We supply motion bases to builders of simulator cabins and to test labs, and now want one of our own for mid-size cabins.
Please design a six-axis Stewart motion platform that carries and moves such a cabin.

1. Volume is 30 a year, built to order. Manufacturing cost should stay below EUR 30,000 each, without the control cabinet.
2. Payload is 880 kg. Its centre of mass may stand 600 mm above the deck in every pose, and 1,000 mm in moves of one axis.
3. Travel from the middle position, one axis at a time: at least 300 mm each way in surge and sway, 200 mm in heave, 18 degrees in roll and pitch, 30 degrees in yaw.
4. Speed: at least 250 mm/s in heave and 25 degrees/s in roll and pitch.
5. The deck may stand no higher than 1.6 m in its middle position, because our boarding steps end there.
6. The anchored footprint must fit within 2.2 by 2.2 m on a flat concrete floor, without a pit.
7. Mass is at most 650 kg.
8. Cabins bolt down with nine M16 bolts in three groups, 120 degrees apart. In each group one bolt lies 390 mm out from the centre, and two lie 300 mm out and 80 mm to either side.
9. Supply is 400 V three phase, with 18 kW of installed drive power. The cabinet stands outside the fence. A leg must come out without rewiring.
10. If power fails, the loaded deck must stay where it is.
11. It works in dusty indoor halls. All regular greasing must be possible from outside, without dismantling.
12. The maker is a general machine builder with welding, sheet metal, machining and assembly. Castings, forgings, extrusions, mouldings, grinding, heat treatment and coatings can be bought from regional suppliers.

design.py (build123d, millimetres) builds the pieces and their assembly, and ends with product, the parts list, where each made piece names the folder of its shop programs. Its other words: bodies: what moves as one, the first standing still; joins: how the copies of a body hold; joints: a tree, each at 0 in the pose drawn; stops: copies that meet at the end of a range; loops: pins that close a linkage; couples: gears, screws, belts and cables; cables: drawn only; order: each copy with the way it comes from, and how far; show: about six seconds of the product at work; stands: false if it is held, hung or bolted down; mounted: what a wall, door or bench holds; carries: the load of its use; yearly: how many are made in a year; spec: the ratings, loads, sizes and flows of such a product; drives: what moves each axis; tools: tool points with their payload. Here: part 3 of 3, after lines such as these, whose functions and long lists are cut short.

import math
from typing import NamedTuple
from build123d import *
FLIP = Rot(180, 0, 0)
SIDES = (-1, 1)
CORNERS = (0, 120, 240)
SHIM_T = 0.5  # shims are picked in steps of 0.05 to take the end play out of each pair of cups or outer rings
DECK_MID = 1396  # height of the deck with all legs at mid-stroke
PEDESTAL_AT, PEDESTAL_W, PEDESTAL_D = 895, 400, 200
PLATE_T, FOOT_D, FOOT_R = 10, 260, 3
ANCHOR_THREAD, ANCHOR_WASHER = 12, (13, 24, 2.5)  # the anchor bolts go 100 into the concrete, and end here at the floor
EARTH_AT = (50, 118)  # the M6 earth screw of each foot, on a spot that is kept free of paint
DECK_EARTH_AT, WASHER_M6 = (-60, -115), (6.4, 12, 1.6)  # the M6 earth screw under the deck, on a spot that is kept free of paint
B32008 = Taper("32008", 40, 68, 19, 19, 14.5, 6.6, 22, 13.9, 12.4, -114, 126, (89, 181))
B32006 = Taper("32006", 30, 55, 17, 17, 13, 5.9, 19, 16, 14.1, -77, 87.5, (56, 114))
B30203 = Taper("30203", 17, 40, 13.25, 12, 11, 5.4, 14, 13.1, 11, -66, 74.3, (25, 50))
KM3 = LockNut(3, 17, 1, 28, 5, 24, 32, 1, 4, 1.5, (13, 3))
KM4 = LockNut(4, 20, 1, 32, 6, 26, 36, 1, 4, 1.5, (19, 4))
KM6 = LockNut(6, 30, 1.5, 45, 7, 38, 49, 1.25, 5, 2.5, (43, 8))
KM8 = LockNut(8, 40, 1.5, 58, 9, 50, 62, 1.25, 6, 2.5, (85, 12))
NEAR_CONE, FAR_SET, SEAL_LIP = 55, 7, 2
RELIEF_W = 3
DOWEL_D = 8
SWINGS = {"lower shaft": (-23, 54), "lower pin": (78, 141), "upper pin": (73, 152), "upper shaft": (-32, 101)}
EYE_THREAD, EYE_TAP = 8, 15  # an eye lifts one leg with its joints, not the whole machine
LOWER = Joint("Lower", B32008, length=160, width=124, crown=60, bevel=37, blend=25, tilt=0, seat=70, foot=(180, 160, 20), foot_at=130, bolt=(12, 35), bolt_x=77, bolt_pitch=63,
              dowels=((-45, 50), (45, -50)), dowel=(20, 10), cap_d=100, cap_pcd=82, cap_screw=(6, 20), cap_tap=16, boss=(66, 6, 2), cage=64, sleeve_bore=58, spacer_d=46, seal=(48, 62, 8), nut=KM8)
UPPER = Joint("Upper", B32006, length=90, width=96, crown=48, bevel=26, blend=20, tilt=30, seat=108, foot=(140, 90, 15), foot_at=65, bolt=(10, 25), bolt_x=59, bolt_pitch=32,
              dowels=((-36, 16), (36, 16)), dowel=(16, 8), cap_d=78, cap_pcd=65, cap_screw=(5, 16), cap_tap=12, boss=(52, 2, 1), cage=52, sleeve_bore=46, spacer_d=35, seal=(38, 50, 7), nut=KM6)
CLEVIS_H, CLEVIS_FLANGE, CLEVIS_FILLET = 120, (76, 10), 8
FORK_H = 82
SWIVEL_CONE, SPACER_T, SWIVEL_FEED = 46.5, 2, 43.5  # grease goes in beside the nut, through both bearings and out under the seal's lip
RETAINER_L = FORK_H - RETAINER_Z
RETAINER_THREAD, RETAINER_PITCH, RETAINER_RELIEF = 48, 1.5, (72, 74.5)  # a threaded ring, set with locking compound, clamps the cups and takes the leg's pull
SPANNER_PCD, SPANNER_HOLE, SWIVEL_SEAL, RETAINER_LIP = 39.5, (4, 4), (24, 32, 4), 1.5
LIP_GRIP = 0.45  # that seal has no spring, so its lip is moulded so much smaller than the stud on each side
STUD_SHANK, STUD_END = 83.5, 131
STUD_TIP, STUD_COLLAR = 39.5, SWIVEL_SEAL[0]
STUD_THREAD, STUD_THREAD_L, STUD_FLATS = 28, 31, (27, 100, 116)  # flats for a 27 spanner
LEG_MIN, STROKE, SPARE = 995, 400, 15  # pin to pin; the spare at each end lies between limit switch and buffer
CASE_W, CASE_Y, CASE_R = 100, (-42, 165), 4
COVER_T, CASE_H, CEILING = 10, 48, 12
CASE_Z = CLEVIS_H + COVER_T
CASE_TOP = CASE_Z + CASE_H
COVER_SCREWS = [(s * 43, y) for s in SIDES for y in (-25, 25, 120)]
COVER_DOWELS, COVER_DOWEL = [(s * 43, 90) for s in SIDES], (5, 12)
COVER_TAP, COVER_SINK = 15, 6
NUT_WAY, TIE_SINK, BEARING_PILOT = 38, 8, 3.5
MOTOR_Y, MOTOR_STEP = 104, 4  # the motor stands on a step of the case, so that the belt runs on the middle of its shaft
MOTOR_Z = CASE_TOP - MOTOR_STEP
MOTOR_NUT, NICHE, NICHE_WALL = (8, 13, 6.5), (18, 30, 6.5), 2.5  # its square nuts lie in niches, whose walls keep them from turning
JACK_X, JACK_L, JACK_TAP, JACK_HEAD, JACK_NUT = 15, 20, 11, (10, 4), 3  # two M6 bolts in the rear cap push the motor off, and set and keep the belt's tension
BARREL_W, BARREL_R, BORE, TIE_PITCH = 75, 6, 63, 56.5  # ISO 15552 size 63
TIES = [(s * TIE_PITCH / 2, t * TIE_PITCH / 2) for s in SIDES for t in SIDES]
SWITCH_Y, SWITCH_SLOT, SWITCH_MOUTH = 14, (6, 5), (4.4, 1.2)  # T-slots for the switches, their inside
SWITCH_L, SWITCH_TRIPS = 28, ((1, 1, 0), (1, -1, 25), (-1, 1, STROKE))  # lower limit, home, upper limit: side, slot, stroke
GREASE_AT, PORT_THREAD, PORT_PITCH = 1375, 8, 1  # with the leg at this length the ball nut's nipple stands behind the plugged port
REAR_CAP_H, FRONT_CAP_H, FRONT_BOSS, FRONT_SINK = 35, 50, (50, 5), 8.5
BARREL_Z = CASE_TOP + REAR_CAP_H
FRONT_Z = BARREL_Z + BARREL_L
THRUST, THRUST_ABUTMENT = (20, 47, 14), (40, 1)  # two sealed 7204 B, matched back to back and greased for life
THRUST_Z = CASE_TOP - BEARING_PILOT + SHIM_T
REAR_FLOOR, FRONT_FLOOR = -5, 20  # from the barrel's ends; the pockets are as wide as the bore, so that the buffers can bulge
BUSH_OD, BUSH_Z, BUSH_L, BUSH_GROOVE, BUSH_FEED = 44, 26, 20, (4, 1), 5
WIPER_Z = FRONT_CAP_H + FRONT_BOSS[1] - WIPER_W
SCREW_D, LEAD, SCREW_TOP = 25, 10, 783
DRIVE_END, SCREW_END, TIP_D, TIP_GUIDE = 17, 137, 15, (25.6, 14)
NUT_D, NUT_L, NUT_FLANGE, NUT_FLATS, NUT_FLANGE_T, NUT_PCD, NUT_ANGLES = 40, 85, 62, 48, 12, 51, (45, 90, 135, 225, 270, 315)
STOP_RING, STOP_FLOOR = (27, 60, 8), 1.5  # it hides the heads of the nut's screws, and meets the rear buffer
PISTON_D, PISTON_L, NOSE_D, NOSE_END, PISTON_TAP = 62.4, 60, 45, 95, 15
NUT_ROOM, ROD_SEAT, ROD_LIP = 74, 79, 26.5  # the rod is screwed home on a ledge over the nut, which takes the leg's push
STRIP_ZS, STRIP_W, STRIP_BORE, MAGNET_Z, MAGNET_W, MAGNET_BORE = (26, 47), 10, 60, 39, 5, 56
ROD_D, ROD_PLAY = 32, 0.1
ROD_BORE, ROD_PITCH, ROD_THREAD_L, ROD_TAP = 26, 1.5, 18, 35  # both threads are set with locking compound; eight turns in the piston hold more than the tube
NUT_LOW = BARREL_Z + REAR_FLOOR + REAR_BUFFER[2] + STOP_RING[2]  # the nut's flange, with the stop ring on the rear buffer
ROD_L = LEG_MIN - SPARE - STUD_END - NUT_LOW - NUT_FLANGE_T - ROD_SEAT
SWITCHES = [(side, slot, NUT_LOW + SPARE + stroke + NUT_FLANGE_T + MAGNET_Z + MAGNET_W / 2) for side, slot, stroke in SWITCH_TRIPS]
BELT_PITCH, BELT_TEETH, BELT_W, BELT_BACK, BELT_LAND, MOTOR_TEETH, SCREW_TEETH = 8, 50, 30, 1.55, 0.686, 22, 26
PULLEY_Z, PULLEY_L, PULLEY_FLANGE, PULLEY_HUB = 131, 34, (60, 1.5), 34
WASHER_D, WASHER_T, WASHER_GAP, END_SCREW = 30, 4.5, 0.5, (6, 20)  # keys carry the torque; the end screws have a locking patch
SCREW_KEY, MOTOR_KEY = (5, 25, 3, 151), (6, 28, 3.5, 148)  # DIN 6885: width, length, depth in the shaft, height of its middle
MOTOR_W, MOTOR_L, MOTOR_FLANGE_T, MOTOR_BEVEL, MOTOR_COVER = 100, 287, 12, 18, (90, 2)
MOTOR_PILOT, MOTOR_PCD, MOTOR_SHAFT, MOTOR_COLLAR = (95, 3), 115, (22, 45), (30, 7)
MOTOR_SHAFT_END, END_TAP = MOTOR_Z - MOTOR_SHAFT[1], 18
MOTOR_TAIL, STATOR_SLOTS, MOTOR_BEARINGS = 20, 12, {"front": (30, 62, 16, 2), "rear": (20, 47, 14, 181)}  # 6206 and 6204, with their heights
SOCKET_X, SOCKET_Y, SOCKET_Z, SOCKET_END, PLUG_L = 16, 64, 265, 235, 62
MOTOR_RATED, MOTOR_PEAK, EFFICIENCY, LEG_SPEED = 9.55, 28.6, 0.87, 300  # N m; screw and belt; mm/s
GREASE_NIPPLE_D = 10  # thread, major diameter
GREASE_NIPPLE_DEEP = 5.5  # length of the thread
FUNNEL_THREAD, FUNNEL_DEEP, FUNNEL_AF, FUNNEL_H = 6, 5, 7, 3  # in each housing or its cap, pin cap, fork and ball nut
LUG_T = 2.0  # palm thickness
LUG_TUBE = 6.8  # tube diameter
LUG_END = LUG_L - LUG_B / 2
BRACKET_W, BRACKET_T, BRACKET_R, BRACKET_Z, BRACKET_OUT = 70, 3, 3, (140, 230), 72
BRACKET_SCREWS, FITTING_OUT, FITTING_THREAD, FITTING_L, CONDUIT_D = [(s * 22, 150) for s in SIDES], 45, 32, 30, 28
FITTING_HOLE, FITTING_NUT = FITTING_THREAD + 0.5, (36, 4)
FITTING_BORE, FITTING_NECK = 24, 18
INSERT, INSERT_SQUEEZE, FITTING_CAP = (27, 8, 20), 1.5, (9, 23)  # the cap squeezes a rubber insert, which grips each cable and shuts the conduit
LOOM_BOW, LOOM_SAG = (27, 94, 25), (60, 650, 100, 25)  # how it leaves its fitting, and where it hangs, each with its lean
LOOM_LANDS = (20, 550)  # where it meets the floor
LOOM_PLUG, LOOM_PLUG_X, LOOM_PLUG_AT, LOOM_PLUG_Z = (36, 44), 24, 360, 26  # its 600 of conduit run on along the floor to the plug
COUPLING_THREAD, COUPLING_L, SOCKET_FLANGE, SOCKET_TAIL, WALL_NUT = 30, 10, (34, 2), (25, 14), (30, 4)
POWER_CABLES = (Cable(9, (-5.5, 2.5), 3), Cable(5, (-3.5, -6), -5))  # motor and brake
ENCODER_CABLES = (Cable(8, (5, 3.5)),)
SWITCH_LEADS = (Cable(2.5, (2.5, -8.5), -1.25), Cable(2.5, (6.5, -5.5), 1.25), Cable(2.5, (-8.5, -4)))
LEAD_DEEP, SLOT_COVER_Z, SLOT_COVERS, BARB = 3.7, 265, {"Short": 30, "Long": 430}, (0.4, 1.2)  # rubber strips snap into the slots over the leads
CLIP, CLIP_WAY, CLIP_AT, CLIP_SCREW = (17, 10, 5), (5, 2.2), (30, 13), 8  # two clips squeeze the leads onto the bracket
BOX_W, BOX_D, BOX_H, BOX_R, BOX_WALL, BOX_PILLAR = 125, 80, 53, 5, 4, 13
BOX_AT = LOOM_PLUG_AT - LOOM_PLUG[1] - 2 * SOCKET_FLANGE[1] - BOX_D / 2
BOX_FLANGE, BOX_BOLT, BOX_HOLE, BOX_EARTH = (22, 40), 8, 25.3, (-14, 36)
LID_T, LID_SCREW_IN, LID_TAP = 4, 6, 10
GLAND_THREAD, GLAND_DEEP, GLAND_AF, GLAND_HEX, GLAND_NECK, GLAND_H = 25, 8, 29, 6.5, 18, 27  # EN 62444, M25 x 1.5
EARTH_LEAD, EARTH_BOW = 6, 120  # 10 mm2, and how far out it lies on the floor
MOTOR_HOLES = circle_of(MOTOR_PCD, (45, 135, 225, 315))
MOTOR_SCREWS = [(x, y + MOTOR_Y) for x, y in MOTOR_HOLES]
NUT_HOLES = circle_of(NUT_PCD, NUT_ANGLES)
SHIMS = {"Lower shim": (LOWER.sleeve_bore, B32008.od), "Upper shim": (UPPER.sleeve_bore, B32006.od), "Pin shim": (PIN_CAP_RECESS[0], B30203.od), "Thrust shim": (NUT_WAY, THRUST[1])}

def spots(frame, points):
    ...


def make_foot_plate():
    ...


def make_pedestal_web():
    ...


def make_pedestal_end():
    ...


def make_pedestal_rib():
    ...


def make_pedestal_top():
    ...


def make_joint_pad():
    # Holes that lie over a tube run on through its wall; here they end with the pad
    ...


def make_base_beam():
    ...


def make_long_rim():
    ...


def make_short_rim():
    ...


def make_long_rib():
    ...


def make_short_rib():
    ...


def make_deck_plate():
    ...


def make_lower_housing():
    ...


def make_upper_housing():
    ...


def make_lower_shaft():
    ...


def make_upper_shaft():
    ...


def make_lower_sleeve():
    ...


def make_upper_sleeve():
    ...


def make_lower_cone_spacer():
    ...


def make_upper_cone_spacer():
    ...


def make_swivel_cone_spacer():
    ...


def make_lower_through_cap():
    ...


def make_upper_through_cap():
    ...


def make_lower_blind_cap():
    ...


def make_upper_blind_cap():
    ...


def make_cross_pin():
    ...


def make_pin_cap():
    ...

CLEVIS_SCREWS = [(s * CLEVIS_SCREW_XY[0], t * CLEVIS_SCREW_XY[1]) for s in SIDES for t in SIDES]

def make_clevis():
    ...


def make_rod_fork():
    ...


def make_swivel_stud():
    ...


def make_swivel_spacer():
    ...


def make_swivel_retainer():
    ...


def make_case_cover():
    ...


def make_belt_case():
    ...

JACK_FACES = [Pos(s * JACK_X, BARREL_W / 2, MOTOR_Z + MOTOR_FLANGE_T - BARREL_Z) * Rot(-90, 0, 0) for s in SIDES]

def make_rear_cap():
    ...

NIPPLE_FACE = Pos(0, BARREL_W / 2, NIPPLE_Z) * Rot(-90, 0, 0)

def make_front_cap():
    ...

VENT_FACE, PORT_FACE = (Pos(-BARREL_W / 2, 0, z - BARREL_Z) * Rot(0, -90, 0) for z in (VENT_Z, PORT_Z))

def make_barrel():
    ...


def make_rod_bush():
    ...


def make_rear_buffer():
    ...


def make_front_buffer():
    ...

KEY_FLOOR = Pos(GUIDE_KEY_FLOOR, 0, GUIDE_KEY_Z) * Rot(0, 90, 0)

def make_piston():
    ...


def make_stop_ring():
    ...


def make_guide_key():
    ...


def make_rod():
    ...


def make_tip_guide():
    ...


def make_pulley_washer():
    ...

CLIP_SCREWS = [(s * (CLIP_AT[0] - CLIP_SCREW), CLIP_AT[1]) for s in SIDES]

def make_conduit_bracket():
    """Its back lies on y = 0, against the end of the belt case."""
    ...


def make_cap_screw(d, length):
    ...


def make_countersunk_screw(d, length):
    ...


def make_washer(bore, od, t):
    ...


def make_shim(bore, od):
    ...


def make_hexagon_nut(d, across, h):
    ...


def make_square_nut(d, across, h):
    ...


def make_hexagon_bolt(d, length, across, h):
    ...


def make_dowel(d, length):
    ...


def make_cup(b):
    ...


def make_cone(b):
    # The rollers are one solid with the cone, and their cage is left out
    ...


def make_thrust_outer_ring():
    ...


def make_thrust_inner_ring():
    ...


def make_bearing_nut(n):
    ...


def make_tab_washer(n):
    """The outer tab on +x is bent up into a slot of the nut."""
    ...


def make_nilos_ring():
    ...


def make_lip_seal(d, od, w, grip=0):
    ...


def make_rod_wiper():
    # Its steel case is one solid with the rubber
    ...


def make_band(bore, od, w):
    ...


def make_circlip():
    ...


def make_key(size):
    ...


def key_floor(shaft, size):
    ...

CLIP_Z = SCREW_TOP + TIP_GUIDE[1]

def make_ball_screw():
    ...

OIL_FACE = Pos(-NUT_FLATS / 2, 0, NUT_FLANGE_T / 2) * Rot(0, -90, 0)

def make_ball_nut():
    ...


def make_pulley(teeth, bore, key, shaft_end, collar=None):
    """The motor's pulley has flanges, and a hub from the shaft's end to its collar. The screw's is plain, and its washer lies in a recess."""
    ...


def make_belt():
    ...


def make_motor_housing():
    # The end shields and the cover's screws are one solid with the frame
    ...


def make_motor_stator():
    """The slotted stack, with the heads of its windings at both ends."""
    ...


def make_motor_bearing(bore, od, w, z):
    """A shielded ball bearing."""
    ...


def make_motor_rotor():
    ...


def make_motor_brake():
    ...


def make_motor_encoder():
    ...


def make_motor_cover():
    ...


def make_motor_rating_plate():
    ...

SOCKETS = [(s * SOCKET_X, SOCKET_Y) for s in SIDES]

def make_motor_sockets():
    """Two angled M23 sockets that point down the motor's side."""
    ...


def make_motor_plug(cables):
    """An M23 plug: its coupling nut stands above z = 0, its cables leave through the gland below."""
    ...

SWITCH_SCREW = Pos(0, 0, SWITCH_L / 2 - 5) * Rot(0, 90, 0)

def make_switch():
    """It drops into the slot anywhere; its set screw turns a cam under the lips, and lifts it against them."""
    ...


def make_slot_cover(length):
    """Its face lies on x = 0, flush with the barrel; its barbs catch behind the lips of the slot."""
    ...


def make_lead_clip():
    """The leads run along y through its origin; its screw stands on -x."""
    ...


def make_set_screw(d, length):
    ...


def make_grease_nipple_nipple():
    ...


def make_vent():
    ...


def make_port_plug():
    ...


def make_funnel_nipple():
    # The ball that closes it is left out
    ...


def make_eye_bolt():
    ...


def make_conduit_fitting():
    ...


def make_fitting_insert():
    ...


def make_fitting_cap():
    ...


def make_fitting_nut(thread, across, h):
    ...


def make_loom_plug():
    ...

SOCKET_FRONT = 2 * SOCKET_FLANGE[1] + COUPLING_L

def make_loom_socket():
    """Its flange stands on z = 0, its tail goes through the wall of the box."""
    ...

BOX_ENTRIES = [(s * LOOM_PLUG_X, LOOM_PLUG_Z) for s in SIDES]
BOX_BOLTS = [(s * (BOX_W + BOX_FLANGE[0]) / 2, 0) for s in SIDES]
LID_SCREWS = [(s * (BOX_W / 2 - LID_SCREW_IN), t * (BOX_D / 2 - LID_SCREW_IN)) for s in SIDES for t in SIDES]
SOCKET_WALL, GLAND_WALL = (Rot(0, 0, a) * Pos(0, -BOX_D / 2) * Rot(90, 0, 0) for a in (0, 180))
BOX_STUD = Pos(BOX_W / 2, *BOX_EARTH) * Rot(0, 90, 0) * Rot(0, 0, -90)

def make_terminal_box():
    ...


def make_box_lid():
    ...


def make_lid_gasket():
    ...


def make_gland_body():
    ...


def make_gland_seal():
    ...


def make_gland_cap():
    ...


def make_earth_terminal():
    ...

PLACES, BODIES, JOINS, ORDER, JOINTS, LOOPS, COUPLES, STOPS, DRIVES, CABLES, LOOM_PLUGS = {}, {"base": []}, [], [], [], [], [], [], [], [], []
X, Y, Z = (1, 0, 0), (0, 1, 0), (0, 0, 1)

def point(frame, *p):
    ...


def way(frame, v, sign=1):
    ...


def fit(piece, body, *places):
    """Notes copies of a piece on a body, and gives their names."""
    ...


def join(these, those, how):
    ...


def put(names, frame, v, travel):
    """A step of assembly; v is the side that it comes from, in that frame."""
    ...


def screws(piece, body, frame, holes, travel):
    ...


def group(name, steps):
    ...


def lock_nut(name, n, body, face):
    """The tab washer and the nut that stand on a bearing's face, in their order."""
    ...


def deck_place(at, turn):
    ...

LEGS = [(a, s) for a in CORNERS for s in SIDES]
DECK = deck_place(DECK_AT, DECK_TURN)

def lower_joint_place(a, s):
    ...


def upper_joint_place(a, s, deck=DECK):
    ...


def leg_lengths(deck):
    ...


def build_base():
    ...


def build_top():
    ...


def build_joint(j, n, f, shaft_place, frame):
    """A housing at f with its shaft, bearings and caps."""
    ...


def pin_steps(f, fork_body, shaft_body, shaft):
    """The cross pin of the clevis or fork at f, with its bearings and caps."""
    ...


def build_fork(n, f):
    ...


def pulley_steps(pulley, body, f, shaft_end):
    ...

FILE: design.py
def build_cylinder(n, f, length):
    """The cylinder of leg n, standing on f at that length from pin to pin: its steps of assembly, drive and stops."""
    case, rod, screw, rotor = f"cylinder {n}", f"rod {n}", f"screw {n}", f"rotor {n}"
    at = lambda z: f * Pos(0, 0, z)
    down, nut_z = (0, 0, -1), NUT_LOW + length - LEG_MIN + SPARE
    p, m, front = at(nut_z + NUT_FLANGE_T), f * Pos(0, MOTOR_Y, MOTOR_Z), at(FRONT_Z)

    spindle, nut, piston = fit("Ball screw", screw, f), fit("Ball nut", rod, at(nut_z)), fit("Piston", rod, p)
    bands = fit("Guide strip", rod, *[p * Pos(0, 0, z + 0.1) for z in STRIP_ZS]) + fit("Magnet band", rod, p * Pos(0, 0, MAGNET_Z + 0.1))
    stop_ring = fit("Stop ring", rod, at(nut_z - STOP_RING[2]))
    ram = group(f"ram {n}", [{"put": spindle + nut}, put(piston, f, Z, 600), put(stop_ring, f, down, 600), screws("Screw M6x25", rod, at(nut_z - STOP_FLOOR) * FLIP, NUT_HOLES, 600),
                             screws("Funnel nipple", rod, at(nut_z) * OIL_FACE, [(0, 0)], 20), {"put": bands, "in_place": "wound"},
                             put(fit("Guide key", rod, p * KEY_FLOOR), f, X, 20), put(fit("Tip guide", screw, at(SCREW_TOP)), f, Z, 30),
                             put(fit("Circlip", screw, at(CLIP_Z)), f, Z, 20), put(fit("Rod", rod, p * Pos(0, 0, ROD_SEAT)), f, Z, 500)])

    front_cap, bush, front_buffer = fit("Front cap", case, front), fit("Rod bush", case, front * Pos(0, 0, BUSH_Z)), fit("Front buffer", case, front * Pos(0, 0, FRONT_FLOOR) * FLIP)
    wiper = fit("Rod wiper", case, front * Pos(0, 0, WIPER_Z))
    join(bush + wiper, front_cap, "press")
    join(front_buffer, front_cap, "snap")
    head = group(f"front cap {n}", [{"put": front_cap}, put(bush, f, down, 60), put(wiper, f, Z, 20), put(front_buffer, f, down, 30)])

    unit = [name for part in ("housing", "stator", "front bearing", "rear bearing", "brake", "encoder", "cover", "rating plate", "sockets") for name in fit(f"Motor {part}", case, m)] + fit("Motor rotor", rotor, m)
    axle = f * Pos(0, MOTOR_Y)
    motor = group(f"motor {n}", [{"put": unit}, put(fit("Motor key", rotor, axle * key_floor(MOTOR_SHAFT[0], MOTOR_KEY)), f, X, 10)])
    # The loose belt is laid between the flanges of the motor's pulley. With the motor slid inward the two go on together, the pulley onto its shaft and the belt
    # onto the screw's plain pulley. To change a belt the deck is propped, cover and end screw come off, the two slide out together, and the zero is taught again
    motor_pulley, belt = fit("Motor pulley", rotor, axle * Pos(0, 0, PULLEY_Z)), fit("Timing belt", case, at(PULLEY_Z + PULLEY_L / 2) * Rot(0, 0, 90))
    belted = group(f"belt {n}", [{"put": motor_pulley}, {"put": belt, "path": [way(f, Y, MOTOR_Y), way(f, Z, -50)]}])

    foot = group(f"clevis {n}", [{"put": fit("Clevis", case, f)}, put(fit("Case cover", case, at(CLEVIS_H)), f, Z, 20), screws("Countersunk M8x25", case, at(CASE_Z - 0.1), CLEVIS_SCREWS, 40)])

    rear_cap, rear_buffer = fit("Rear cap", case, at(BARREL_Z)), fit("Rear buffer", case, at(BARREL_Z + REAR_FLOOR))
    join(rear_buffer, rear_cap, "snap")
    reach = MOTOR_Y - (MOTOR_W + BARREL_W) / 2 - JACK_HEAD[1]
    jacks = [group(f"jack {n}.{k + 1}", [{"put": fit("Jack bolt", case, face * Pos(0, 0, reach))}, put(fit("Jack nut", case, face), face, down, 20)])
             for k, face in enumerate(at(BARREL_Z) * face for face in JACK_FACES)]
    tail = group(f"rear cap {n}", [{"put": rear_cap}, put(rear_buffer, f, Z, 20), *[put(jack, f, Y, 20) for jack in jacks]])
    thrust = [fit("Thrust outer ring", case, place) + fit("Thrust inner ring", screw, place) for place in (at(THRUST_Z + THRUST[2]), at(THRUST_Z + THRUST[2]) * FLIP)]
    join([inner for _, inner in thrust], spindle, "press")
    barrel, belt_case = fit("Barrel", case, at(BARREL_Z)), fit("Belt case", case, at(CASE_Z))
    slots = [f * Pos(side * BARREL_W / 2, slot * SWITCH_Y, z) * Rot(0, 0, 90 - side * 90) for side, slot, z in SWITCHES]
    switches = [put(fit("Magnetic switch", case, *slots), f, Z, 1000), *[screws("Set screw M3x5", case, slot * SWITCH_SCREW, [(0, 0)], 20) for slot in slots]]
    for size, slot, (_, _, z) in zip(("Short", "Short", "Long"), slots, SWITCHES):
        strip = fit(f"{size} slot cover", case, slot * Pos(0, 0, SLOT_COVER_Z - z))
        join(strip, barrel, "snap")
        switches.append(put(strip, slot, X, 10))
    dowels = fit("Dowel 5x12", case, *spots(at(CASE_Z - COVER_DOWEL[1] / 2), COVER_DOWELS))
    join(dowels, belt_case, "press")
    screw_pulley = fit("Screw pulley", screw, at(PULLEY_Z))
    join(screw_pulley, spindle, "press")
    ceiling = lambda z, holes: [f * Pos(*h, z) * FLIP for h in holes]
    end, gland = f * Pos(0, CASE_Y[1]), f * Pos(0, CASE_Y[1] + FITTING_OUT, BRACKET_Z[1])
    sockets, fitting, shelf = spots(m * Pos(0, 0, SOCKET_END), SOCKETS), gland * Pos(0, 0, -BRACKET_T), end * Pos(0, 0, BRACKET_Z[1])
    clips = fit("Lead clip", case, *[shelf * Pos(s * CLIP_AT[0], CLIP_AT[1]) * Rot(0, 0, 90 - s * 90) for s in SIDES])
    steps = [{"put": barrel}, *switches, put(tail, f, down, 30), put(ram, f, Z, 650),
             put(thrust[0], f, down, 80), put(thrust[1], f, down, 80), *[put(names, f, down, 60) for names in lock_nut("Screw nut", KM4, screw, at(THRUST_Z) * FLIP)],
             put(fit("Screw key", screw, f * key_floor(DRIVE_END, SCREW_KEY)), f, X, 10), put(fit("Thrust shim", case, at(THRUST_Z - SHIM_T)), f, down, 60),
             put(belt_case, f, down, 70), put(fit("Screw M8x60", case, *ceiling(CASE_TOP - CEILING + TIE_SINK, TIES)), f, down, 110), put(head, f, Z, 500),
             screws("Screw M8x60", case, front * Pos(0, 0, FRONT_CAP_H - FRONT_SINK), TIES, 500), {"put": motor, "path": [way(f, Z, 70), way(f, Y, 200)]},
             put(fit("Motor nut", case, *ceiling(CASE_TOP - CEILING, MOTOR_SCREWS)), f, down, 50), screws("Screw M8x30", case, m * Pos(0, 0, MOTOR_FLANGE_T), MOTOR_HOLES, 320),
             *pulley_steps(screw_pulley, screw, f, SCREW_END), *pulley_steps(belted, rotor, axle, MOTOR_SHAFT_END),
             put(dowels, f, down, 20), put(foot, f, down, 40), put(fit("Screw M6x16", case, *ceiling(CLEVIS_H + COVER_SINK, COVER_SCREWS)), f, down, 200),
             screws("Vent", case, at(BARREL_Z) * VENT_FACE, [(0, 0)], 20), screws("Port plug", case, at(BARREL_Z) * PORT_FACE, [(0, 0)], 20),
             screws("Grease nipple", case, front * NIPPLE_FACE * Rot(0, 0, 90), [(0, 0)], 20),
             put(fit("Conduit bracket", case, end), f, Y, 30), put(fit("Screw M5x12", case, *[end * Pos(x, BRACKET_T, z) * Rot(-90, 0, 0) for x, z in BRACKET_SCREWS]), f, Y, 80),
             put(fit("Conduit fitting", case, fitting), f, down, 120), put(fit("Fitting nut", case, gland), f, Z, 30), put(clips, f, Z, 30), screws("Screw M4x12", case, shelf * Pos(0, 0, CLIP[2]), CLIP_SCREWS, 30),
             put(fit("Fitting insert", case, fitting), f, Z, 30), put(fit("Fitting cap", case, fitting), f, Z, 30),
             put(fit("Power plug", case, sockets[0]) + fit("Encoder plug", case, sockets[1]), f, down, 30)]

    up, per_nm = way(f, Z), SCREW_TEETH / MOTOR_TEETH * 2 * math.pi / LEAD * 1000 * EFFICIENCY
    # The slide's range is from buffer to buffer; the limit switches keep it to the stroke
    low, high = round(LEG_MIN - SPARE - length, 2), round(LEG_MIN + STROKE + SPARE - length, 2)
    JOINTS.extend([{"name": f"leg {n}", "type": "slide", "on": case, "moves": rod, "at": point(front), "axis": up, "range": [low, high]},
                   {"name": screw, "type": "hinge", "on": case, "moves": screw, "at": point(at(THRUST_Z + THRUST[2])), "axis": up},
                   {"name": rotor, "type": "hinge", "on": case, "moves": rotor, "at": point(m), "axis": up}])
    STOPS.extend([{"joint": f"leg {n}", "at": low, "between": stop_ring + rear_buffer}, {"joint": f"leg {n}", "at": high, "between": piston + front_buffer}])
    COUPLES.extend([{"follows": screw, "drive": f"leg {n}", "ratio": -360 / LEAD, "between": spindle + nut, "unit": True},
                    {"follows": rotor, "drive": screw, "between": motor_pulley + screw_pulley, "belt": belt[0]}])
    DRIVES.append({"joint": f"leg {n}", "by": [unit[0], unit[-1]], "rated": round(MOTOR_RATED * per_nm, -1), "peak": round(MOTOR_PEAK * per_nm, -1), "speed": LEG_SPEED, "brake": True})
    return steps


def lay_cables(n, f, a, s):
    """Motor and switch cables run down to the gland of the conduit fitting, and through the conduit to its plug on the terminal box."""
    leg, down, top, corner = f"cylinder {n}", (0, 0, -1), BRACKET_Z[1], Rot(0, 0, a)
    on = lambda x, y, z, v: [leg, point(f, x, y, z), way(f, Vector(v).normalized())]
    gland_y, mouth, clip_y, level = CASE_Y[1] + FITTING_OUT, top - BRACKET_T + FITTING_CAP[1], CASE_Y[1] + CLIP_AT[1], Rot(-90, 0, 0)
    plug = corner * Pos(s * LOOM_PLUG_X, -LOOM_PLUG_AT, LOOM_PLUG_Z) * level
    LOOM_PLUGS.append(put(fit("Loom plug", "base", plug), plug, (0, 0, -1), 30))
    outlet = f * Pos(0, gland_y, top - BRACKET_T - FITTING_L) * FLIP
    stations = [(leg, outlet * Pos(0, 0, 13 - FITTING_L)), (leg, outlet), (leg, outlet * Pos(0, *LOOM_BOW[:2]) * Rot(-LOOM_BOW[2], 0, 0)),
                ("base", corner * Pos(s * LOOM_SAG[0], -LOOM_SAG[1], LOOM_SAG[2]) * Rot(0, s * LOOM_SAG[3], 0) * FLIP),
                ("base", corner * Pos(s * LOOM_LANDS[0], -LOOM_LANDS[1], CONDUIT_D / 2 + 1) * level), ("base", plug), ("base", plug * Pos(0, 0, 10))]
    conduit = lambda x, y: [[body, point(place, x, -y), way(place, Z)] for body, place in stations]
    gripped = lambda x, y: [on(x, gland_y + y, mouth, down), *conduit(x, y)]

    CABLES.append({"d": CONDUIT_D, "finish": "black plastic", "through": conduit(0, 0)})
    for (x, y), cables in zip(SOCKETS, (POWER_CABLES, ENCODER_CABLES)):
        for d, lane, off in cables:
            CABLES.append({"d": d, "finish": "black rubber", "through": [*[on(x, MOTOR_Y + y + off, MOTOR_Z + SOCKET_END - z, down) for z in (21, PLUG_L + 2)], *gripped(*lane)]})
    for (side, slot, z), (d, lane, off) in zip(SWITCHES, SWITCH_LEADS):
        x, y, run, clip, lying = side * (BARREL_W / 2 - LEAD_DEEP), slot * SWITCH_Y, side * (MOTOR_W / 2 + 3 + off), side * (CLIP_AT[0] + off), top + CLIP_WAY[1] / 2
        CABLES.append({"d": d, "finish": "grey plastic", "through": [
            on(x, y, z - SWITCH_L / 2, down), on(x, y, SLOT_COVER_Z, down), on(side * (BARREL_W / 2 + 3), y + 2, SLOT_COVER_Z - 18, (0.7 * side, 0.4, -1)),
            on(run, MOTOR_Y - MOTOR_W / 2, lying, Y), on(run, MOTOR_Y + MOTOR_W / 2 - MOTOR_BEVEL + 2 * off, lying, Y), *[on(clip, clip_y + k * CLIP[1] / 2, lying, Y) for k in SIDES],
            on(clip, gland_y + lane[1], mouth, Z), on((clip + lane[0]) / 2, gland_y + lane[1], mouth + abs(clip - lane[0]) / 2, (-side, 0, 0)), *gripped(*lane)]})


def build_box(a):
    """The terminal box of a corner, with an earth lead of its own to that corner's foot; no plug lies in its way."""
    corner = Rot(0, 0, a)
    f, foot = corner * Pos(0, -BOX_AT), corner * Pos(0, -PEDESTAL_AT) * Pos(*EARTH_AT, PLATE_T) * Rot(0, 0, 90)
    front, back, stud, inside = f * SOCKET_WALL, f * GLAND_WALL, f * BOX_STUD, Pos(0, 0, -BOX_WALL) * Rot(0, 180, 0)
    earth = lambda lug, screw: [put(fit("Earth terminal", "base", lug), lug, Z, 30), screws(screw, "base", lug * Pos(0, 0, LUG_T), [(0, 0)], 30)]
    glands = [put([name for part in ("body", "seal", "cap") for name in fit(f"Gland {part}", "base", place)], back, Z, 30) for place in spots(back, BOX_ENTRIES)]
    box = group(f"box {a}", [{"put": fit("Terminal box", "base", f)}, *earth(stud, "Screw M6x16"), screws("Earth nut", "base", stud * inside, [(0, 0)], 20),
                             screws("Loom socket", "base", front, BOX_ENTRIES, 30), screws("Wall nut", "base", front * inside, BOX_ENTRIES, 20),
                             *glands, screws("Wall nut", "base", back * inside, BOX_ENTRIES, 20)])
    lid = fit("Box lid", "base", f) + fit("Lid gasket", "base", f)
    ORDER.extend([put(box, f, Z, 60), screws("Box bolt", "base", f * Pos(0, 0, BOX_WALL), BOX_BOLTS, 60), *earth(foot, "Screw M6x10"),
                  put(lid, f, Z, 30), screws("Screw M4x12", "base", f * Pos(0, 0, BOX_H + LID_T), LID_SCREWS, 30)])
    inward, level = way(corner, Y), LUG_TUBE / 2
    floor = [point(corner, EARTH_BOW, y, EARTH_LEAD / 2) for y in (EARTH_AT[1] - PEDESTAL_AT + 160, -BOX_AT - 160)]
    through = [point(foot, LUG_END, 0, level), point(foot, LUG_END + 10, 0, level), *floor, point(stud, LUG_END + 10, 0, level), point(stud, LUG_END, 0, level)]
    CABLES.append({"d": EARTH_LEAD, "finish": "green plastic", "through": [["base", p, inward] for p in through]})


def hinge(name, n, on, moves, f, axis, fixed=None, arm=None, sense=1):
    """A passive hinge. Its swing is counted from a fixed direction to its arm; without these it turns all round."""
    joint = {"name": f"{name} {n}", "type": "hinge", "on": on, "moves": moves, "at": point(f), "axis": way(Pos(), axis)}
    if name in SWINGS:
        drawn = math.degrees(math.atan2(fixed.cross(arm).dot(axis), fixed.dot(arm)))
        joint["range"] = sorted(round(sense * end - drawn, 1) for end in SWINGS[name])
    return joint


def build_leg(n, a, s):
    lower, upper = lower_joint_place(a, s), upper_joint_place(a, s)
    span = upper.position - lower.position
    along, lower_axis, upper_axis = span.normalized(), Vector(way(lower, Z)), Vector(way(upper, Z))
    lower_pin, upper_pin = along.cross(lower_axis).normalized(), upper_axis.cross(along).normalized()
    leg, fork = Plane(lower.position, lower_pin, along).location, Plane(upper.position, upper_pin, -along).location
    JOINTS.extend([hinge("lower shaft", n, "base", f"lower shaft {n}", lower, lower_axis, Vector(way(lower, X, -1)), lower_pin, -s),
                   hinge("lower pin", n, f"lower shaft {n}", f"cylinder {n}", lower, lower_pin, lower_axis, along, -1)])
    foot, lower_shaft = build_joint(LOWER, n, lower, Plane(lower.position, lower_pin, lower_axis).location, "base")
    head, upper_shaft = build_joint(UPPER, n, upper, Plane(upper.position, upper_pin, upper_axis).location, "top")
    steps = build_cylinder(n, leg, span.length)
    steps += [put(build_fork(n, fork), leg, Z, 50), put(foot, leg, (0, 0, -1), 150), *pin_steps(leg, f"cylinder {n}", f"lower shaft {n}", lower_shaft),
              put(head, leg, Z, 150), *pin_steps(fork, f"fork {n}", f"upper shaft {n}", upper_shaft)]
    JOINTS.extend([hinge("swivel", n, f"rod {n}", f"fork {n}", fork * Pos(0, 0, SWIVEL_CONE + B30203.t), along),
                   hinge("upper pin", n, f"fork {n}", f"upper shaft {n}", upper, upper_pin, -along, upper_axis)])
    if n == 1:
        JOINTS.append(hinge("upper shaft", n, f"upper shaft {n}", "top", upper, upper_axis, upper_pin, Vector(way(upper, X, -1)), -s))
    else:
        LOOPS.extend({"between": [f"upper shaft {n}", "top"], "at": point(upper, 0, 0, z), "axis": way(upper, Z)} for z in (NEAR_CONE + B32006.t / 2, UPPER.far_cone - B32006.t / 2))
    lower_foot, upper_foot = (f * j.seat_plane * Pos(0, 0, -j.foot[2]) * FLIP for j, f in ((LOWER, lower), (UPPER, upper)))
    lower_bolts = screws("Screw M{}x{}".format(*LOWER.bolt), "base", lower_foot, LOWER.bolts, 150)
    upper_bolts = fit("Screw M{}x{}".format(*UPPER.bolt), "top", *spots(upper_foot, UPPER.bolts))
    ORDER.extend([{"put": group(f"leg {n}", steps), "path": [[0, 0, 15], way(lower, Z, 900)]}, lower_bolts])
    lay_cables(n, leg, a, s)
    return {"put": upper_bolts, "path": [way(upper_foot, Z, 45), way(upper_foot, Y, 200)]}


def build_all():
    build_base()
    for a in CORNERS:
        build_box(a)
    upper_bolts = [build_leg(n + 1, a, s) for n, (a, s) in enumerate(LEGS)]
    ORDER.extend([put(build_top(), DECK, Z, 400), *upper_bolts, *LOOM_PLUGS])


def copies(name, piece):
    return [place * piece for place in PLACES[name]]


def all_of(name):
    return [f"{name}-{k + 1}" for k in range(len(PLACES[name]))]


def pose(x=0, y=0, z=0, roll=0, pitch=0, yaw=0, seconds=1.0):
    lengths = zip(leg_lengths(deck_place((x, y, DECK_MID + z), (roll, pitch, yaw))), leg_lengths(DECK))
    return {"move": {f"leg {n + 1}": round(new - drawn, 1) for n, (new, drawn) in enumerate(lengths)}, "seconds": seconds}


def made(name, material, finish, **more):
    return {name: {"folder": name.lower().replace(" ", "_"), "material": material, "finish": finish, **more}}


def bought(name, sold_as, material, finish, grams, *threads, **more):
    return {name: {"bought": sold_as, "material": material, "finish": finish, "grams": grams, **({"threads": list(threads)} if threads else {}), **more}}


def thread(male, d, pitch, low, high, x=0, y=0):
    return {"male": male, "d": d, "pitch": pitch, "from": [x, y, low], "to": [x, y, high]}


# The screws of the joints and legs are set with medium locking compound
CAP_SCREWS = ((4, 12), (5, 12), (6, 10), (6, 16), (6, 25), (8, 30), (8, 60), UPPER.bolt, LOWER.bolt)
SUNK_SCREWS = ((4, 10), UPPER.cap_screw, LOWER.cap_screw, (8, 25))
YELLOW, BLACK, SILVER = "#f0c000 paint", "blackened steel", "aluminium"
S235, S355, C45, CRMO, ALU = "mild steel S235", "structural steel S355", "steel C45", "alloy steel 42CrMo4", "aluminium 6061-T6"
MOTOR = "AC servo motor 100 frame, 400 V 3 kW, 9.55 N m, 3000 rpm, 686 N radial at the shaft's end, with 24 V 12 N m brake, multi-turn absolute encoder and thermal protector"
BALL_SCREW = "ball screw and nut 25 x 10, thread 570 long, 29 kN, ends machined to drawing"
THRUST_BEARING = "angular contact ball bearing 7204 B-2RS, 20 x 47 x 14, sealed on both sides"
FITTING = "conduit fitting M32x1.5 for 28 mm corrugated conduit, with cable gland and slit six-hole nbr insert, IP66"
GLAND = "EMC cable gland M25 x 1.5, nickel-plated brass, for screened cable to 17 mm, IP68"
LID = "lid with silicone gasket for a die-cast enclosure 125 x 80, IP66"

PIECES = {}
for name in ("Foot plate", "Pedestal web", "Pedestal end", "Pedestal rib", "Pedestal top", "Base beam", "Deck plate", "Long rim", "Short rim", "Long rib", "Short rib", "Joint pad"):
    PIECES |= made(name, S235, YELLOW)
for j in (LOWER, UPPER):
    PIECES |= (made(f"{j.name} housing", S355, YELLOW) | made(f"{j.name} sleeve", S355, "blackened steel") | made(f"{j.name} through cap", C45, BLACK) | made(f"{j.name} blind cap", C45, BLACK)
               | made(f"{j.name} cone spacer", S355, BLACK) | made(f"{j.name} shaft", CRMO, BLACK, threads=[thread(True, j.nut.thread, j.nut.pitch, j.far_cone, j.shaft_end)])
               | bought(f"{j.name} seal", "rotary shaft seal {} x {} x {}, type A, nbr".format(*j.seal), "rubber", "black rubber", 18))
for name, n in (("Lower shaft nut", KM8), ("Upper shaft nut", KM6), ("Screw nut", KM4), ("Swivel nut", KM3)):
    PIECES |= (bought(name, f"slotted bearing nut KM{n.size}, DIN 981, M{n.thread}x{n.pitch}, {n.od} x {n.h}", "steel", "bright steel", n.grams[0], thread(False, n.thread, n.pitch, 0, n.h))
               | bought(f"Tab washer MB{n.size}", f"tab washer MB{n.size}, DIN 5406", "steel", "bright steel", n.grams[1]))
for b in (B32008, B32006, B30203):
    for ring, grams in zip(("Cup", "Cone"), b.grams):
        PIECES |= bought(f"{ring} {b.name}", f"taper roller bearing {b.name}, {b.bore} x {b.od} x {b.t}", "bearing steel 100Cr6", "ground steel", grams)
for name, (bore, od) in SHIMS.items():
    PIECES |= bought(name, f"precision shim ring {bore} x {od} x {SHIM_T}", "steel", "bright steel", round(math.pi / 4 * (od ** 2 - bore ** 2) * SHIM_T * 0.00785, 1))
for part, material, finish, grams in (("housing", "aluminium", "black paint", 2100), ("stator", "steel", "copper", 3300), ("rotor", "steel", "bright steel", 2600), ("front bearing", "steel", "ground steel", 200),
                                      ("rear bearing", "steel", "ground steel", 110), ("brake", "steel", "grey steel", 1100), ("encoder", "plastic", "black plastic", 150),
                                      ("cover", "aluminium", "#1478c8 paint", 100), ("rating plate", "aluminium", SILVER, 3), ("sockets", "zinc", "nickel", 100)):
    threads = {"rotor": [thread(False, 6, 1, -MOTOR_SHAFT[1], END_TAP - MOTOR_SHAFT[1])], "sockets": [thread(True, 23, 1, SOCKET_END, SOCKET_END + 10, *p) for p in SOCKETS]}
    PIECES |= bought(f"Motor {part}", MOTOR, material, finish, grams, *threads.get(part, ()))
for size, length in SLOT_COVERS.items():
    PIECES |= bought(f"{size} slot cover", f"cover strip for a cylinder's switch slot, cut to {length}", "rubber", "light grey rubber", round(0.013 * length, 1))
PIECES |= (
    made("Cross pin", CRMO, "ground steel") | made("Pin cap", C45, BLACK) | made("Clevis", C45, BLACK) | made("Swivel spacer", C45, BLACK) | made("Swivel cone spacer", C45, BLACK)
    | made("Rod fork", C45, BLACK, threads=[thread(False, RETAINER_THREAD, RETAINER_PITCH, RETAINER_RELIEF[1], FORK_H)])
    | made("Swivel retainer", C45, BLACK, threads=[thread(True, RETAINER_THREAD, RETAINER_PITCH, 0, RETAINER_L)])
    | made("Swivel stud", CRMO, BLACK, threads=[thread(True, KM3.thread, KM3.pitch, STUD_TIP, SWIVEL_CONE), thread(True, STUD_THREAD, ROD_PITCH, STUD_END + RELIEF_W, STUD_END + STUD_THREAD_L)])
    | made("Case cover", ALU, SILVER) | made("Belt case", ALU, SILVER) | made("Rear cap", ALU, SILVER) | made("Front cap", ALU, SILVER)
    | made("Barrel", "aluminium 6063-T6", SILVER) | made("Stop ring", ALU, SILVER) | made("Rod bush", "phosphor bronze", "bronze") | made("Guide key", "phosphor bronze", "bronze")
    | made("Rear buffer", "TPU", "white plastic") | made("Front buffer", "TPU", "white plastic") | made("Tip guide", "acetal (POM)", "white plastic")
    | made("Piston", ALU, SILVER, threads=[thread(False, ROD_D, ROD_PITCH, ROD_SEAT + RELIEF_W, NOSE_END)])
    | made("Rod", C45, "chrome", threads=[thread(True, ROD_D, ROD_PITCH, 0, ROD_THREAD_L), thread(False, STUD_THREAD, ROD_PITCH, ROD_L - ROD_TAP, ROD_L)])
    | made("Pulley washer", C45, BLACK) | made("Conduit bracket", S235, "black paint")
    | bought("Ball screw", BALL_SCREW, "bearing steel", "bright steel", 2270, thread(True, SCREW_D, LEAD, BARREL_Z, SCREW_TOP), thread(True, KM4.thread, KM4.pitch, PULLEY_Z + PULLEY_L, THRUST_Z),
             thread(False, 6, 1, SCREW_END, SCREW_END + END_TAP))
    | bought("Ball nut", BALL_SCREW, "bearing steel", "grey steel", 572, thread(False, SCREW_D, LEAD, 0, NUT_L),
             {"male": False, "d": FUNNEL_THREAD, "pitch": 1, "from": point(OIL_FACE), "to": point(OIL_FACE, 0, 0, -FUNNEL_DEEP - 2)})
    | bought("Thrust outer ring", THRUST_BEARING, "bearing steel 100Cr6", "ground steel", 55) | bought("Thrust inner ring", THRUST_BEARING, "bearing steel 100Cr6", "ground steel", 55)
    | bought("Swivel seal", "grease seal {} x {} x {}, type G, without a spring, nbr".format(*SWIVEL_SEAL), "rubber", "black rubber", 3)
    | bought("Nilos ring", "Nilos ring 30203 AV, sheet steel sealing disc for a taper roller bearing", "steel", "zinc steel", 2.6)
    | bought("Rod wiper", "double-lip rod wiper 32 x 42 x 7/10, nbr in a steel case", "rubber", "black rubber", 12)
    | bought("Motor nut", "square nut DIN 557 M8, 13 x 6.5, class 8", "steel", "zinc steel", 6, thread(False, MOTOR_NUT[0], 1.25, 0, MOTOR_NUT[2]))
    | bought("Guide strip", "PTFE-bronze guide tape 10 x 1.5, cut for a 63 bore", "PTFE", "#8a6a40 plastic", 9, flexible=True)
    | bought("Magnet band", "flexible piston magnet band 5 x 3, cut for a 63 bore", "rubber", "dark grey rubber", 10, flexible=True)
    | bought("Circlip", "shaft circlip DIN 471 15 x 1, groove 14.3 x 1.1", "spring steel", "blackened spring steel", 0.7, flexible=True)
    | bought("Screw key", "parallel key DIN6885 A 5 x 5 x 25, steel C45", C45, "bright steel", 4.7) | bought("Motor key", "parallel key DIN6885 A 6 x 6 x 28, steel C45", C45, "bright steel", 7.5)
    | bought("Screw pulley", "timing pulley HTD 8M, 26 teeth, 30 mm belt, bore 17, keyway, recess 31", "steel", "black steel", 700)
    | bought("Motor pulley", "timing pulley HTD 8M, 22 teeth, 30 mm belt, bore 22, keyway, with flanges and hub", "steel", "black steel", 480)
    | bought("Pulley screw", "countersunk socket screw M6x20 with a nylon locking patch, DIN 267-28", "steel", BLACK, 5, thread(True, END_SCREW[0], 1, -END_SCREW[1], -4))
    | bought("Timing belt", "timing belt round-tooth 8 mm, 30 wide, endless, 400 long, 50 teeth, high-torque grade", "rubber", "black rubber", 68, flexible=True)
    | bought("Magnetic switch", "magnetic cylinder switch, drop-in for a T-slot, 24 V PNP, with lead", "plastic", "black plastic", 5,
             {"male": False, "d": 3, "pitch": 0.5, "from": point(SWITCH_SCREW), "to": point(SWITCH_SCREW, 0, 0, 0.3 - SWITCH_SLOT[1])})
    | bought("Grease nipple", "grease nipple M10x1, DIN 71412 C, 90 degrees", "zinc steel", "zinc steel", 14.2, thread(True, GREASE_NIPPLE_D, 1, -GREASE_NIPPLE_DEEP, 0))
    | bought("Funnel nipple", "flush grease nipple M6x1, DIN 3405 A", "steel", "black steel", 1.5, thread(True, FUNNEL_THREAD, 1, -FUNNEL_DEEP, 0))
    | bought("Port plug", "screw plug M8x1 with collar and hexagon socket, 5 long", "steel", "black steel", 4, thread(True, PORT_THREAD, PORT_PITCH, -5, 0))
    | bought("Vent", "sintered breather plug M6", "steel", "black steel", 2, thread(True, 6, 1, -4.5, 0))
    | bought("Eye bolt", "eye bolt DIN580 M8, 140 kg, steel C15E, zinc-plated", "forged steel C15E", "zinc steel", 47, thread(True, EYE_THREAD, 1.25, -13, 0))
    | bought("Conduit fitting", FITTING, "PA6", "black plastic", 28, thread(True, FITTING_THREAD, 1.5, 0, FITTING_NECK))
    | bought("Fitting insert", FITTING, "rubber", "black rubber", 6)
    | bought("Fitting cap", FITTING, "PA6", "black plastic", 5, thread(False, FITTING_THREAD, 1.5, FITTING_CAP[0], INSERT[2]))
    | bought("Lead clip", "screw-down clamp for flat or twin cable 5 x 2.5, M4", "PA6", "black plastic", 1)
    | bought("Fitting nut", "hex lock nut M32x1.5, 36 across flats, 4 high", "PA6", "black plastic", 2, thread(False, FITTING_THREAD, 1.5, 0, 4))
    | bought("Power plug", "M23 power plug, keyed, 6 pins, 630 V 28 A", "zinc", "nickel", 110, thread(False, 23, 1, 0, 8))
    | bought("Encoder plug", "M23 signal plug, keyed, 17 pins", "zinc", "nickel", 100, thread(False, 23, 1, 0, 8))
    | bought("Loom plug", "hybrid plug, keyed, 4 power pins 630 V 28 A and 16 signal pins, IP67, with a cable clamp and a grip for 28 mm conduit", "zinc", "nickel", 150,
             thread(False, COUPLING_THREAD, 1.5, LOOM_PLUG[1] - COUPLING_L, LOOM_PLUG[1]))
    | bought("Loom socket", "hybrid panel socket, keyed, 4 power contacts 630 V 28 A and 16 signal contacts, IP67", "zinc", "nickel", 80,
             thread(True, COUPLING_THREAD, 1.5, SOCKET_FLANGE[1], SOCKET_FRONT), thread(True, SOCKET_TAIL[0], 1.5, -SOCKET_TAIL[1], 0))
    | bought("Wall nut", "hex lock nut M25x1.5, 30 across flats, 4 high", "brass", "nickel", 10, thread(False, SOCKET_TAIL[0], 1.5, 0, WALL_NUT[1]))
    | bought("Terminal box", "die-cast aluminium enclosure 125 x 80 x 57 with flanges, IP66, bare, drilled to drawing", "aluminium", SILVER, 370,
             *[thread(False, 4, 0.7, BOX_H, BOX_H - LID_TAP, *p) for p in LID_SCREWS])
    | bought("Box lid", LID, "aluminium", SILVER, 100) | bought("Lid gasket", LID, "silicone rubber", "grey rubber", 1.5)
    | bought("Gland body", GLAND, "brass", "nickel", 43.6, thread(True, GLAND_THREAD, 1.5, -GLAND_DEEP, 0)) | bought("Gland seal", GLAND, "rubber", "black rubber", 2.4)
    | bought("Gland cap", GLAND, "brass", "nickel", 26.9)
    | bought("Earth terminal", "tubular cable lug M6, 10 mm2", "copper, tinned", "tin", 4.5) | {"Earth nut": {"bought": "ISO4032 M6"}}
    | {"Jack bolt": {"bought": f"ISO4017 M6x{JACK_L}", "finish": BLACK}, "Jack nut": {"bought": "ISO4035 M6", "finish": BLACK}, "Washer M12": {"bought": "ISO7089 M12", "finish": BLACK}}
    | {f"Screw M{d}x{length}": {"bought": f"ISO4762 M{d}x{length}", "finish": BLACK} for d, length in CAP_SCREWS}
    | {f"Countersunk M{d}x{length}": {"bought": f"ISO10642 M{d}x{length}", "finish": BLACK} for d, length in SUNK_SCREWS}
    | {f"Dowel {d}x{length}": {"bought": f"ISO2338 {d}x{length}"} for d, length in (COVER_DOWEL, (DOWEL_D, UPPER.dowel[0]), (DOWEL_D, LOWER.dowel[0]))}
    | bought("Floor bolt", "concrete anchor bolt, 12 mm, socket head", "steel", BLACK, 30) | bought("Box bolt", "concrete anchor bolt, 8 mm, socket head", "steel", "zinc steel", 9)
    | {"Set screw M3x5": {"bought": "ISO4026 M3x5"}, "Washer M6": {"bought": "ISO7089 M6"}})

build_all()

if __name__ == "__main__":
    assembly = Compound(children=[
        *copies("Foot plate", make_foot_plate()),  # Foot plate

        *copies("Pedestal web", make_pedestal_web()),  # Pedestal web
        *copies("Pedestal end", make_pedestal_end()),  # Pedestal end
        *copies("Pedestal rib", make_pedestal_rib()),  # Pedestal rib
        *copies("Pedestal top", make_pedestal_top()),  # Pedestal top
        *copies("Base beam", make_base_beam()),  # Base beam
        *copies("Deck plate", make_deck_plate()),  # Deck plate
        *copies("Long rim", make_long_rim()),  # Long rim
        *copies("Short rim", make_short_rim()),  # Short rim
        *copies("Long rib", make_long_rib()),  # Long rib
        *copies("Short rib", make_short_rib()),  # Short rib
        *copies("Joint pad", make_joint_pad()),  # Joint pad
        *copies("Lower housing", make_lower_housing()),  # Lower housing
        *copies("Upper housing", make_upper_housing()),  # Upper housing
        *copies("Lower shaft", make_lower_shaft()),  # Lower shaft
        *copies("Upper shaft", make_upper_shaft()),  # Upper shaft
        *copies("Lower sleeve", make_lower_sleeve()),  # Lower sleeve
        *copies("Upper sleeve", make_upper_sleeve()),  # Upper sleeve
        *copies("Lower cone spacer", make_lower_cone_spacer()),  # Lower cone spacer
        *copies("Upper cone spacer", make_upper_cone_spacer()),  # Upper cone spacer
        *copies("Swivel cone spacer", make_swivel_cone_spacer()),  # Swivel cone spacer
        *copies("Lower through cap", make_lower_through_cap()),  # Lower through cap
        *copies("Upper through cap", make_upper_through_cap()),  # Upper through cap
        *copies("Lower blind cap", make_lower_blind_cap()),  # Lower blind cap
        *copies("Upper blind cap", make_upper_blind_cap()),  # Upper blind cap
        *copies("Cross pin", make_cross_pin()),  # Cross pin
        *copies("Pin cap", make_pin_cap()),  # Pin cap
        *copies("Clevis", make_clevis()),  # Clevis
        *copies("Rod fork", make_rod_fork()),  # Rod fork
        *copies("Swivel stud", make_swivel_stud()),  # Swivel stud
        *copies("Swivel spacer", make_swivel_spacer()),  # Swivel spacer
        *copies("Swivel retainer", make_swivel_retainer()),  # Swivel retainer
        *copies("Case cover", make_case_cover()),  # Case cover
        *copies("Belt case", make_belt_case()),  # Belt case
        *copies("Rear cap", make_rear_cap()),  # Rear cap
        *copies("Front cap", make_front_cap()),  # Front cap
        *copies("Barrel", make_barrel()),  # Barrel
        *copies("Rod bush", make_rod_bush()),  # Rod bush
        *copies("Rear buffer", make_rear_buffer()),  # Rear buffer
        *copies("Front buffer", make_front_buffer()),  # Front buffer
        *copies("Piston", make_piston()),  # Piston
        *copies("Stop ring", make_stop_ring()),  # Stop ring
        *copies("Guide key", make_guide_key()),  # Guide key
        *copies("Rod", make_rod()),  # Rod
        *copies("Tip guide", make_tip_guide()),  # Tip guide
        *copies("Pulley washer", make_pulley_washer()),  # Pulley washer
        *copies("Conduit bracket", make_conduit_bracket()),  # Conduit bracket
        *copies("Motor housing", make_motor_housing()),  # Motor housing
        *copies("Motor stator", make_motor_stator()),  # Motor stator
        *copies("Motor front bearing", make_motor_bearing(*MOTOR_BEARINGS["front"])),  # Motor front bearing
        *copies("Motor rear bearing", make_motor_bearing(*MOTOR_BEARINGS["rear"])),  # Motor rear bearing
        *copies("Motor rotor", make_motor_rotor()),  # Motor rotor
        *copies("Motor brake", make_motor_brake()),  # Motor brake
        *copies("Motor encoder", make_motor_encoder()),  # Motor encoder
        *copies("Motor cover", make_motor_cover()),  # Motor cover
        *copies("Motor rating plate", make_motor_rating_plate()),  # Motor rating plate
        *copies("Motor sockets", make_motor_sockets()),  # Motor sockets
        *copies("Power plug", make_motor_plug(POWER_CABLES)),  # Power plug
        *copies("Encoder plug", make_motor_plug(ENCODER_CABLES)),  # Encoder plug
        *copies("Motor pulley", make_pulley(MOTOR_TEETH, MOTOR_SHAFT[0], MOTOR_KEY, MOTOR_SHAFT_END, MOTOR_Z - MOTOR_COLLAR[1])),  # Motor pulley
        *copies("Screw pulley", make_pulley(SCREW_TEETH, DRIVE_END, SCREW_KEY, SCREW_END)),  # Screw pulley
        *copies("Motor key", make_key(MOTOR_KEY)),  # Motor key
        *copies("Screw key", make_key(SCREW_KEY)),  # Screw key
        *copies("Timing belt", make_belt()),  # Timing belt
        *copies("Ball screw", make_ball_screw()),  # Ball screw
        *copies("Ball nut", make_ball_nut()),  # Ball nut
        *copies("Thrust outer ring", make_thrust_outer_ring()),  # Thrust outer ring
        *copies("Thrust inner ring", make_thrust_inner_ring()),  # Thrust inner ring
        *copies("Cup 32008", make_cup(B32008)),  # Cup 32008
        *copies("Cone 32008", make_cone(B32008)),  # Cone 32008
        *copies("Cup 32006", make_cup(B32006)),  # Cup 32006
        *copies("Cone 32006", make_cone(B32006)),  # Cone 32006
        *copies("Cup 30203", make_cup(B30203)),  # Cup 30203
        *copies("Cone 30203", make_cone(B30203)),  # Cone 30203
        *copies("Lower shim", make_shim(*SHIMS["Lower shim"])),  # Lower shim
        *copies("Upper shim", make_shim(*SHIMS["Upper shim"])),  # Upper shim
        *copies("Pin shim", make_shim(*SHIMS["Pin shim"])),  # Pin shim
        *copies("Thrust shim", make_shim(*SHIMS["Thrust shim"])),  # Thrust shim
        *copies("Lower shaft nut", make_bearing_nut(KM8)),  # Lower shaft nut
        *copies("Upper shaft nut", make_bearing_nut(KM6)),  # Upper shaft nut
        *copies("Screw nut", make_bearing_nut(KM4)),  # Screw nut
        *copies("Swivel nut", make_bearing_nut(KM3)),  # Swivel nut
        *copies("Tab washer MB8", make_tab_washer(KM8)),  # Tab washer MB8
        *copies("Tab washer MB6", make_tab_washer(KM6)),  # Tab washer MB6
        *copies("Tab washer MB4", make_tab_washer(KM4)),  # Tab washer MB4
        *copies("Tab washer MB3", make_tab_washer(KM3)),  # Tab washer MB3
        *copies("Lower seal", make_lip_seal(*LOWER.seal)),  # Lower seal
        *copies("Upper seal", make_lip_seal(*UPPER.seal)),  # Upper seal
        *copies("Swivel seal", make_lip_seal(*SWIVEL_SEAL, LIP_GRIP)),  # Swivel seal
        *copies("Nilos ring", make_nilos_ring()),  # Nilos ring
        *copies("Rod wiper", make_rod_wiper()),  # Rod wiper
        *copies("Guide strip", make_band(STRIP_BORE, BORE - 0.1, STRIP_W - 0.2)),  # Guide strip
        *copies("Magnet band", make_band(MAGNET_BORE, PISTON_D - 0.4, MAGNET_W - 0.2)),  # Magnet band
        *copies("Circlip", make_circlip()),  # Circlip
        *copies("Magnetic switch", make_switch()),  # Magnetic switch
        *copies("Short slot cover", make_slot_cover(SLOT_COVERS["Short"])),  # Short slot cover
        *copies("Long slot cover", make_slot_cover(SLOT_COVERS["Long"])),  # Long slot cover
        *copies("Lead clip", make_lead_clip()),  # Lead clip
        *copies("Grease nipple", make_grease_nipple_nipple()),  # Grease nipple
        *copies("Funnel nipple", make_funnel_nipple()),  # Funnel nipple
        *copies("Port plug", make_port_plug()),  # Port plug
        *copies("Vent", make_vent()),  # Vent
        *copies("Eye bolt", make_eye_bolt()),  # Eye bolt
        *copies("Conduit fitting", make_conduit_fitting()),  # Conduit fitting
        *copies("Fitting nut", make_fitting_nut(FITTING_THREAD, *FITTING_NUT)),  # Fitting nut
        *copies("Fitting insert", make_fitting_insert()),  # Fitting insert
        *copies("Fitting cap", make_fitting_cap()),  # Fitting cap
        *copies("Loom plug", make_loom_plug()),  # Loom plug
        *copies("Loom socket", make_loom_socket()),  # Loom socket
        *copies("Wall nut", make_fitting_nut(SOCKET_TAIL[0], *WALL_NUT)),  # Wall nut
        *copies("Terminal box", make_terminal_box()),  # Terminal box
        *copies("Box lid", make_box_lid()),  # Box lid
        *copies("Lid gasket", make_lid_gasket()),  # Lid gasket
        *copies("Gland body", make_gland_body()),  # Gland body
        *copies("Gland seal", make_gland_seal()),  # Gland seal
        *copies("Gland cap", make_gland_cap()),  # Gland cap
        *copies("Earth terminal", make_earth_terminal()),  # Earth terminal
        *copies("Earth nut", make_hexagon_nut(6, 10, 5.2)),  # Earth nut
        *copies("Floor bolt", make_cap_screw(ANCHOR_THREAD, PLATE_T + ANCHOR_WASHER[2])),  # Floor bolt
        *copies("Box bolt", make_cap_screw(BOX_BOLT, BOX_WALL)),  # Box bolt
        *copies("Motor nut", make_square_nut(*MOTOR_NUT)),  # Motor nut
        *copies("Jack bolt", make_hexagon_bolt(6, JACK_L, *JACK_HEAD)),  # Jack bolt
        *copies("Jack nut", make_hexagon_nut(6, JACK_HEAD[0], JACK_NUT)),  # Jack nut
        *copies("Pulley screw", make_countersunk_screw(*END_SCREW)),  # Pulley screw
        *copies("Screw M12x35", make_cap_screw(12, 35)),  # Screw M12x35
        *copies("Screw M10x25", make_cap_screw(10, 25)),  # Screw M10x25
        *copies("Screw M8x60", make_cap_screw(8, 60)),  # Screw M8x60
        *copies("Screw M8x30", make_cap_screw(8, 30)),  # Screw M8x30
        *copies("Screw M6x25", make_cap_screw(6, 25)),  # Screw M6x25
        *copies("Screw M6x16", make_cap_screw(6, 16)),  # Screw M6x16
        *copies("Screw M6x10", make_cap_screw(6, 10)),  # Screw M6x10
        *copies("Screw M5x12", make_cap_screw(5, 12)),  # Screw M5x12
        *copies("Screw M4x12", make_cap_screw(4, 12)),  # Screw M4x12
        *copies("Countersunk M8x25", make_countersunk_screw(8, 25)),  # Countersunk M8x25
        *copies("Countersunk M6x20", make_countersunk_screw(6, 20)),  # Countersunk M6x20
        *copies("Countersunk M5x16", make_countersunk_screw(5, 16)),  # Countersunk M5x16
        *copies("Countersunk M4x10", make_countersunk_screw(4, 10)),  # Countersunk M4x10
        *copies("Set screw M3x5", make_set_screw(3, 5)),  # Set screw M3x5
        *copies("Washer M12", make_washer(*ANCHOR_WASHER)),  # Washer M12
        *copies("Washer M6", make_washer(*WASHER_M6)),  # Washer M6
        *copies("Dowel 8x20", make_dowel(8, 20)),  # Dowel 8x20
        *copies("Dowel 8x16", make_dowel(8, 16)),  # Dowel 8x16
        *copies("Dowel 5x12", make_dowel(5, 12)),  # Dowel 5x12
    ])

product = {
    "name": "Six-axis electric Stewart motion platform",
    "yearly": 30,
    "pieces": PIECES,
    "bodies": BODIES,
    "joins": JOINS,
    "joints": JOINTS,
    "loops": LOOPS,
    "couples": COUPLES,
    "stops": STOPS,
    "drives": DRIVES,
    # The payload's centre may stand 600 above the deck in every pose (5.8 kN in a leg), and 1000 in moves of one axis (5.5 kN); the brakes hold 8.9 kN a leg
    "tools": [{"on": "Deck plate-1", "at": point(DECK), "payload_kg": 880}],
    # Supply: for each leg one hybrid cable comes from the cabinet, through a gland of a terminal box, to a socket; from its plug drag-chain cables run on in the conduit:
    #   motor    400 V three phase from its own servo drive behind a 16 A breaker, 7.5 A rated, 23 A peak: 9 mm screened cable, 4 x 1.5 mm2 with earth, to the power plug
    #   brake    24 V 0.8 A from that drive's brake output, dropped by the safety relay: 5 mm cable, 2 x 0.5 mm2, to the same plug
    #   encoder  5 V 0.15 A and serial data from that drive's encoder input: 8 mm screened cable to the encoder plug, with two cores for the winding's thermal protector
    #   switches 24 V 10 mA each, lower limit, home and upper limit, to that drive's inputs, where a limit takes off the torque toward its end: three 2.5 mm leads
    #   earth    each motor through its power cable; each box by a 10 mm2 lead from its stud to the base, with the supply's conductor on the front one; the deck by its own screw, to the cabin's cable
    #   The stop button is on the cabinet; through a two-channel safety relay it stops all six drives, closes the brakes and takes the torque off.
    #   The gate of a fence, 1 m outside the reach of the deck, lies in the same circuit.
    "cables": CABLES,
    "order": ORDER,
    "show": [pose(z=-150, seconds=1.3), pose(z=130, seconds=1.1), pose(y=120, roll=14), pose(x=120, pitch=14, seconds=1.1), pose(yaw=22, seconds=0.9),
             pose(x=-150, y=-80, pitch=-10, yaw=-10, seconds=1.3)],
    "stands": False,
    "mounted": all_of("Foot plate") + all_of("Floor bolt") + all_of("Terminal box") + all_of("Box bolt"),
    "carries": [{"on": ["Deck plate-1"], "newtons": 8630}],
    "spec": {"grams": 570000, "volts": 400, "watts": 18000},
}
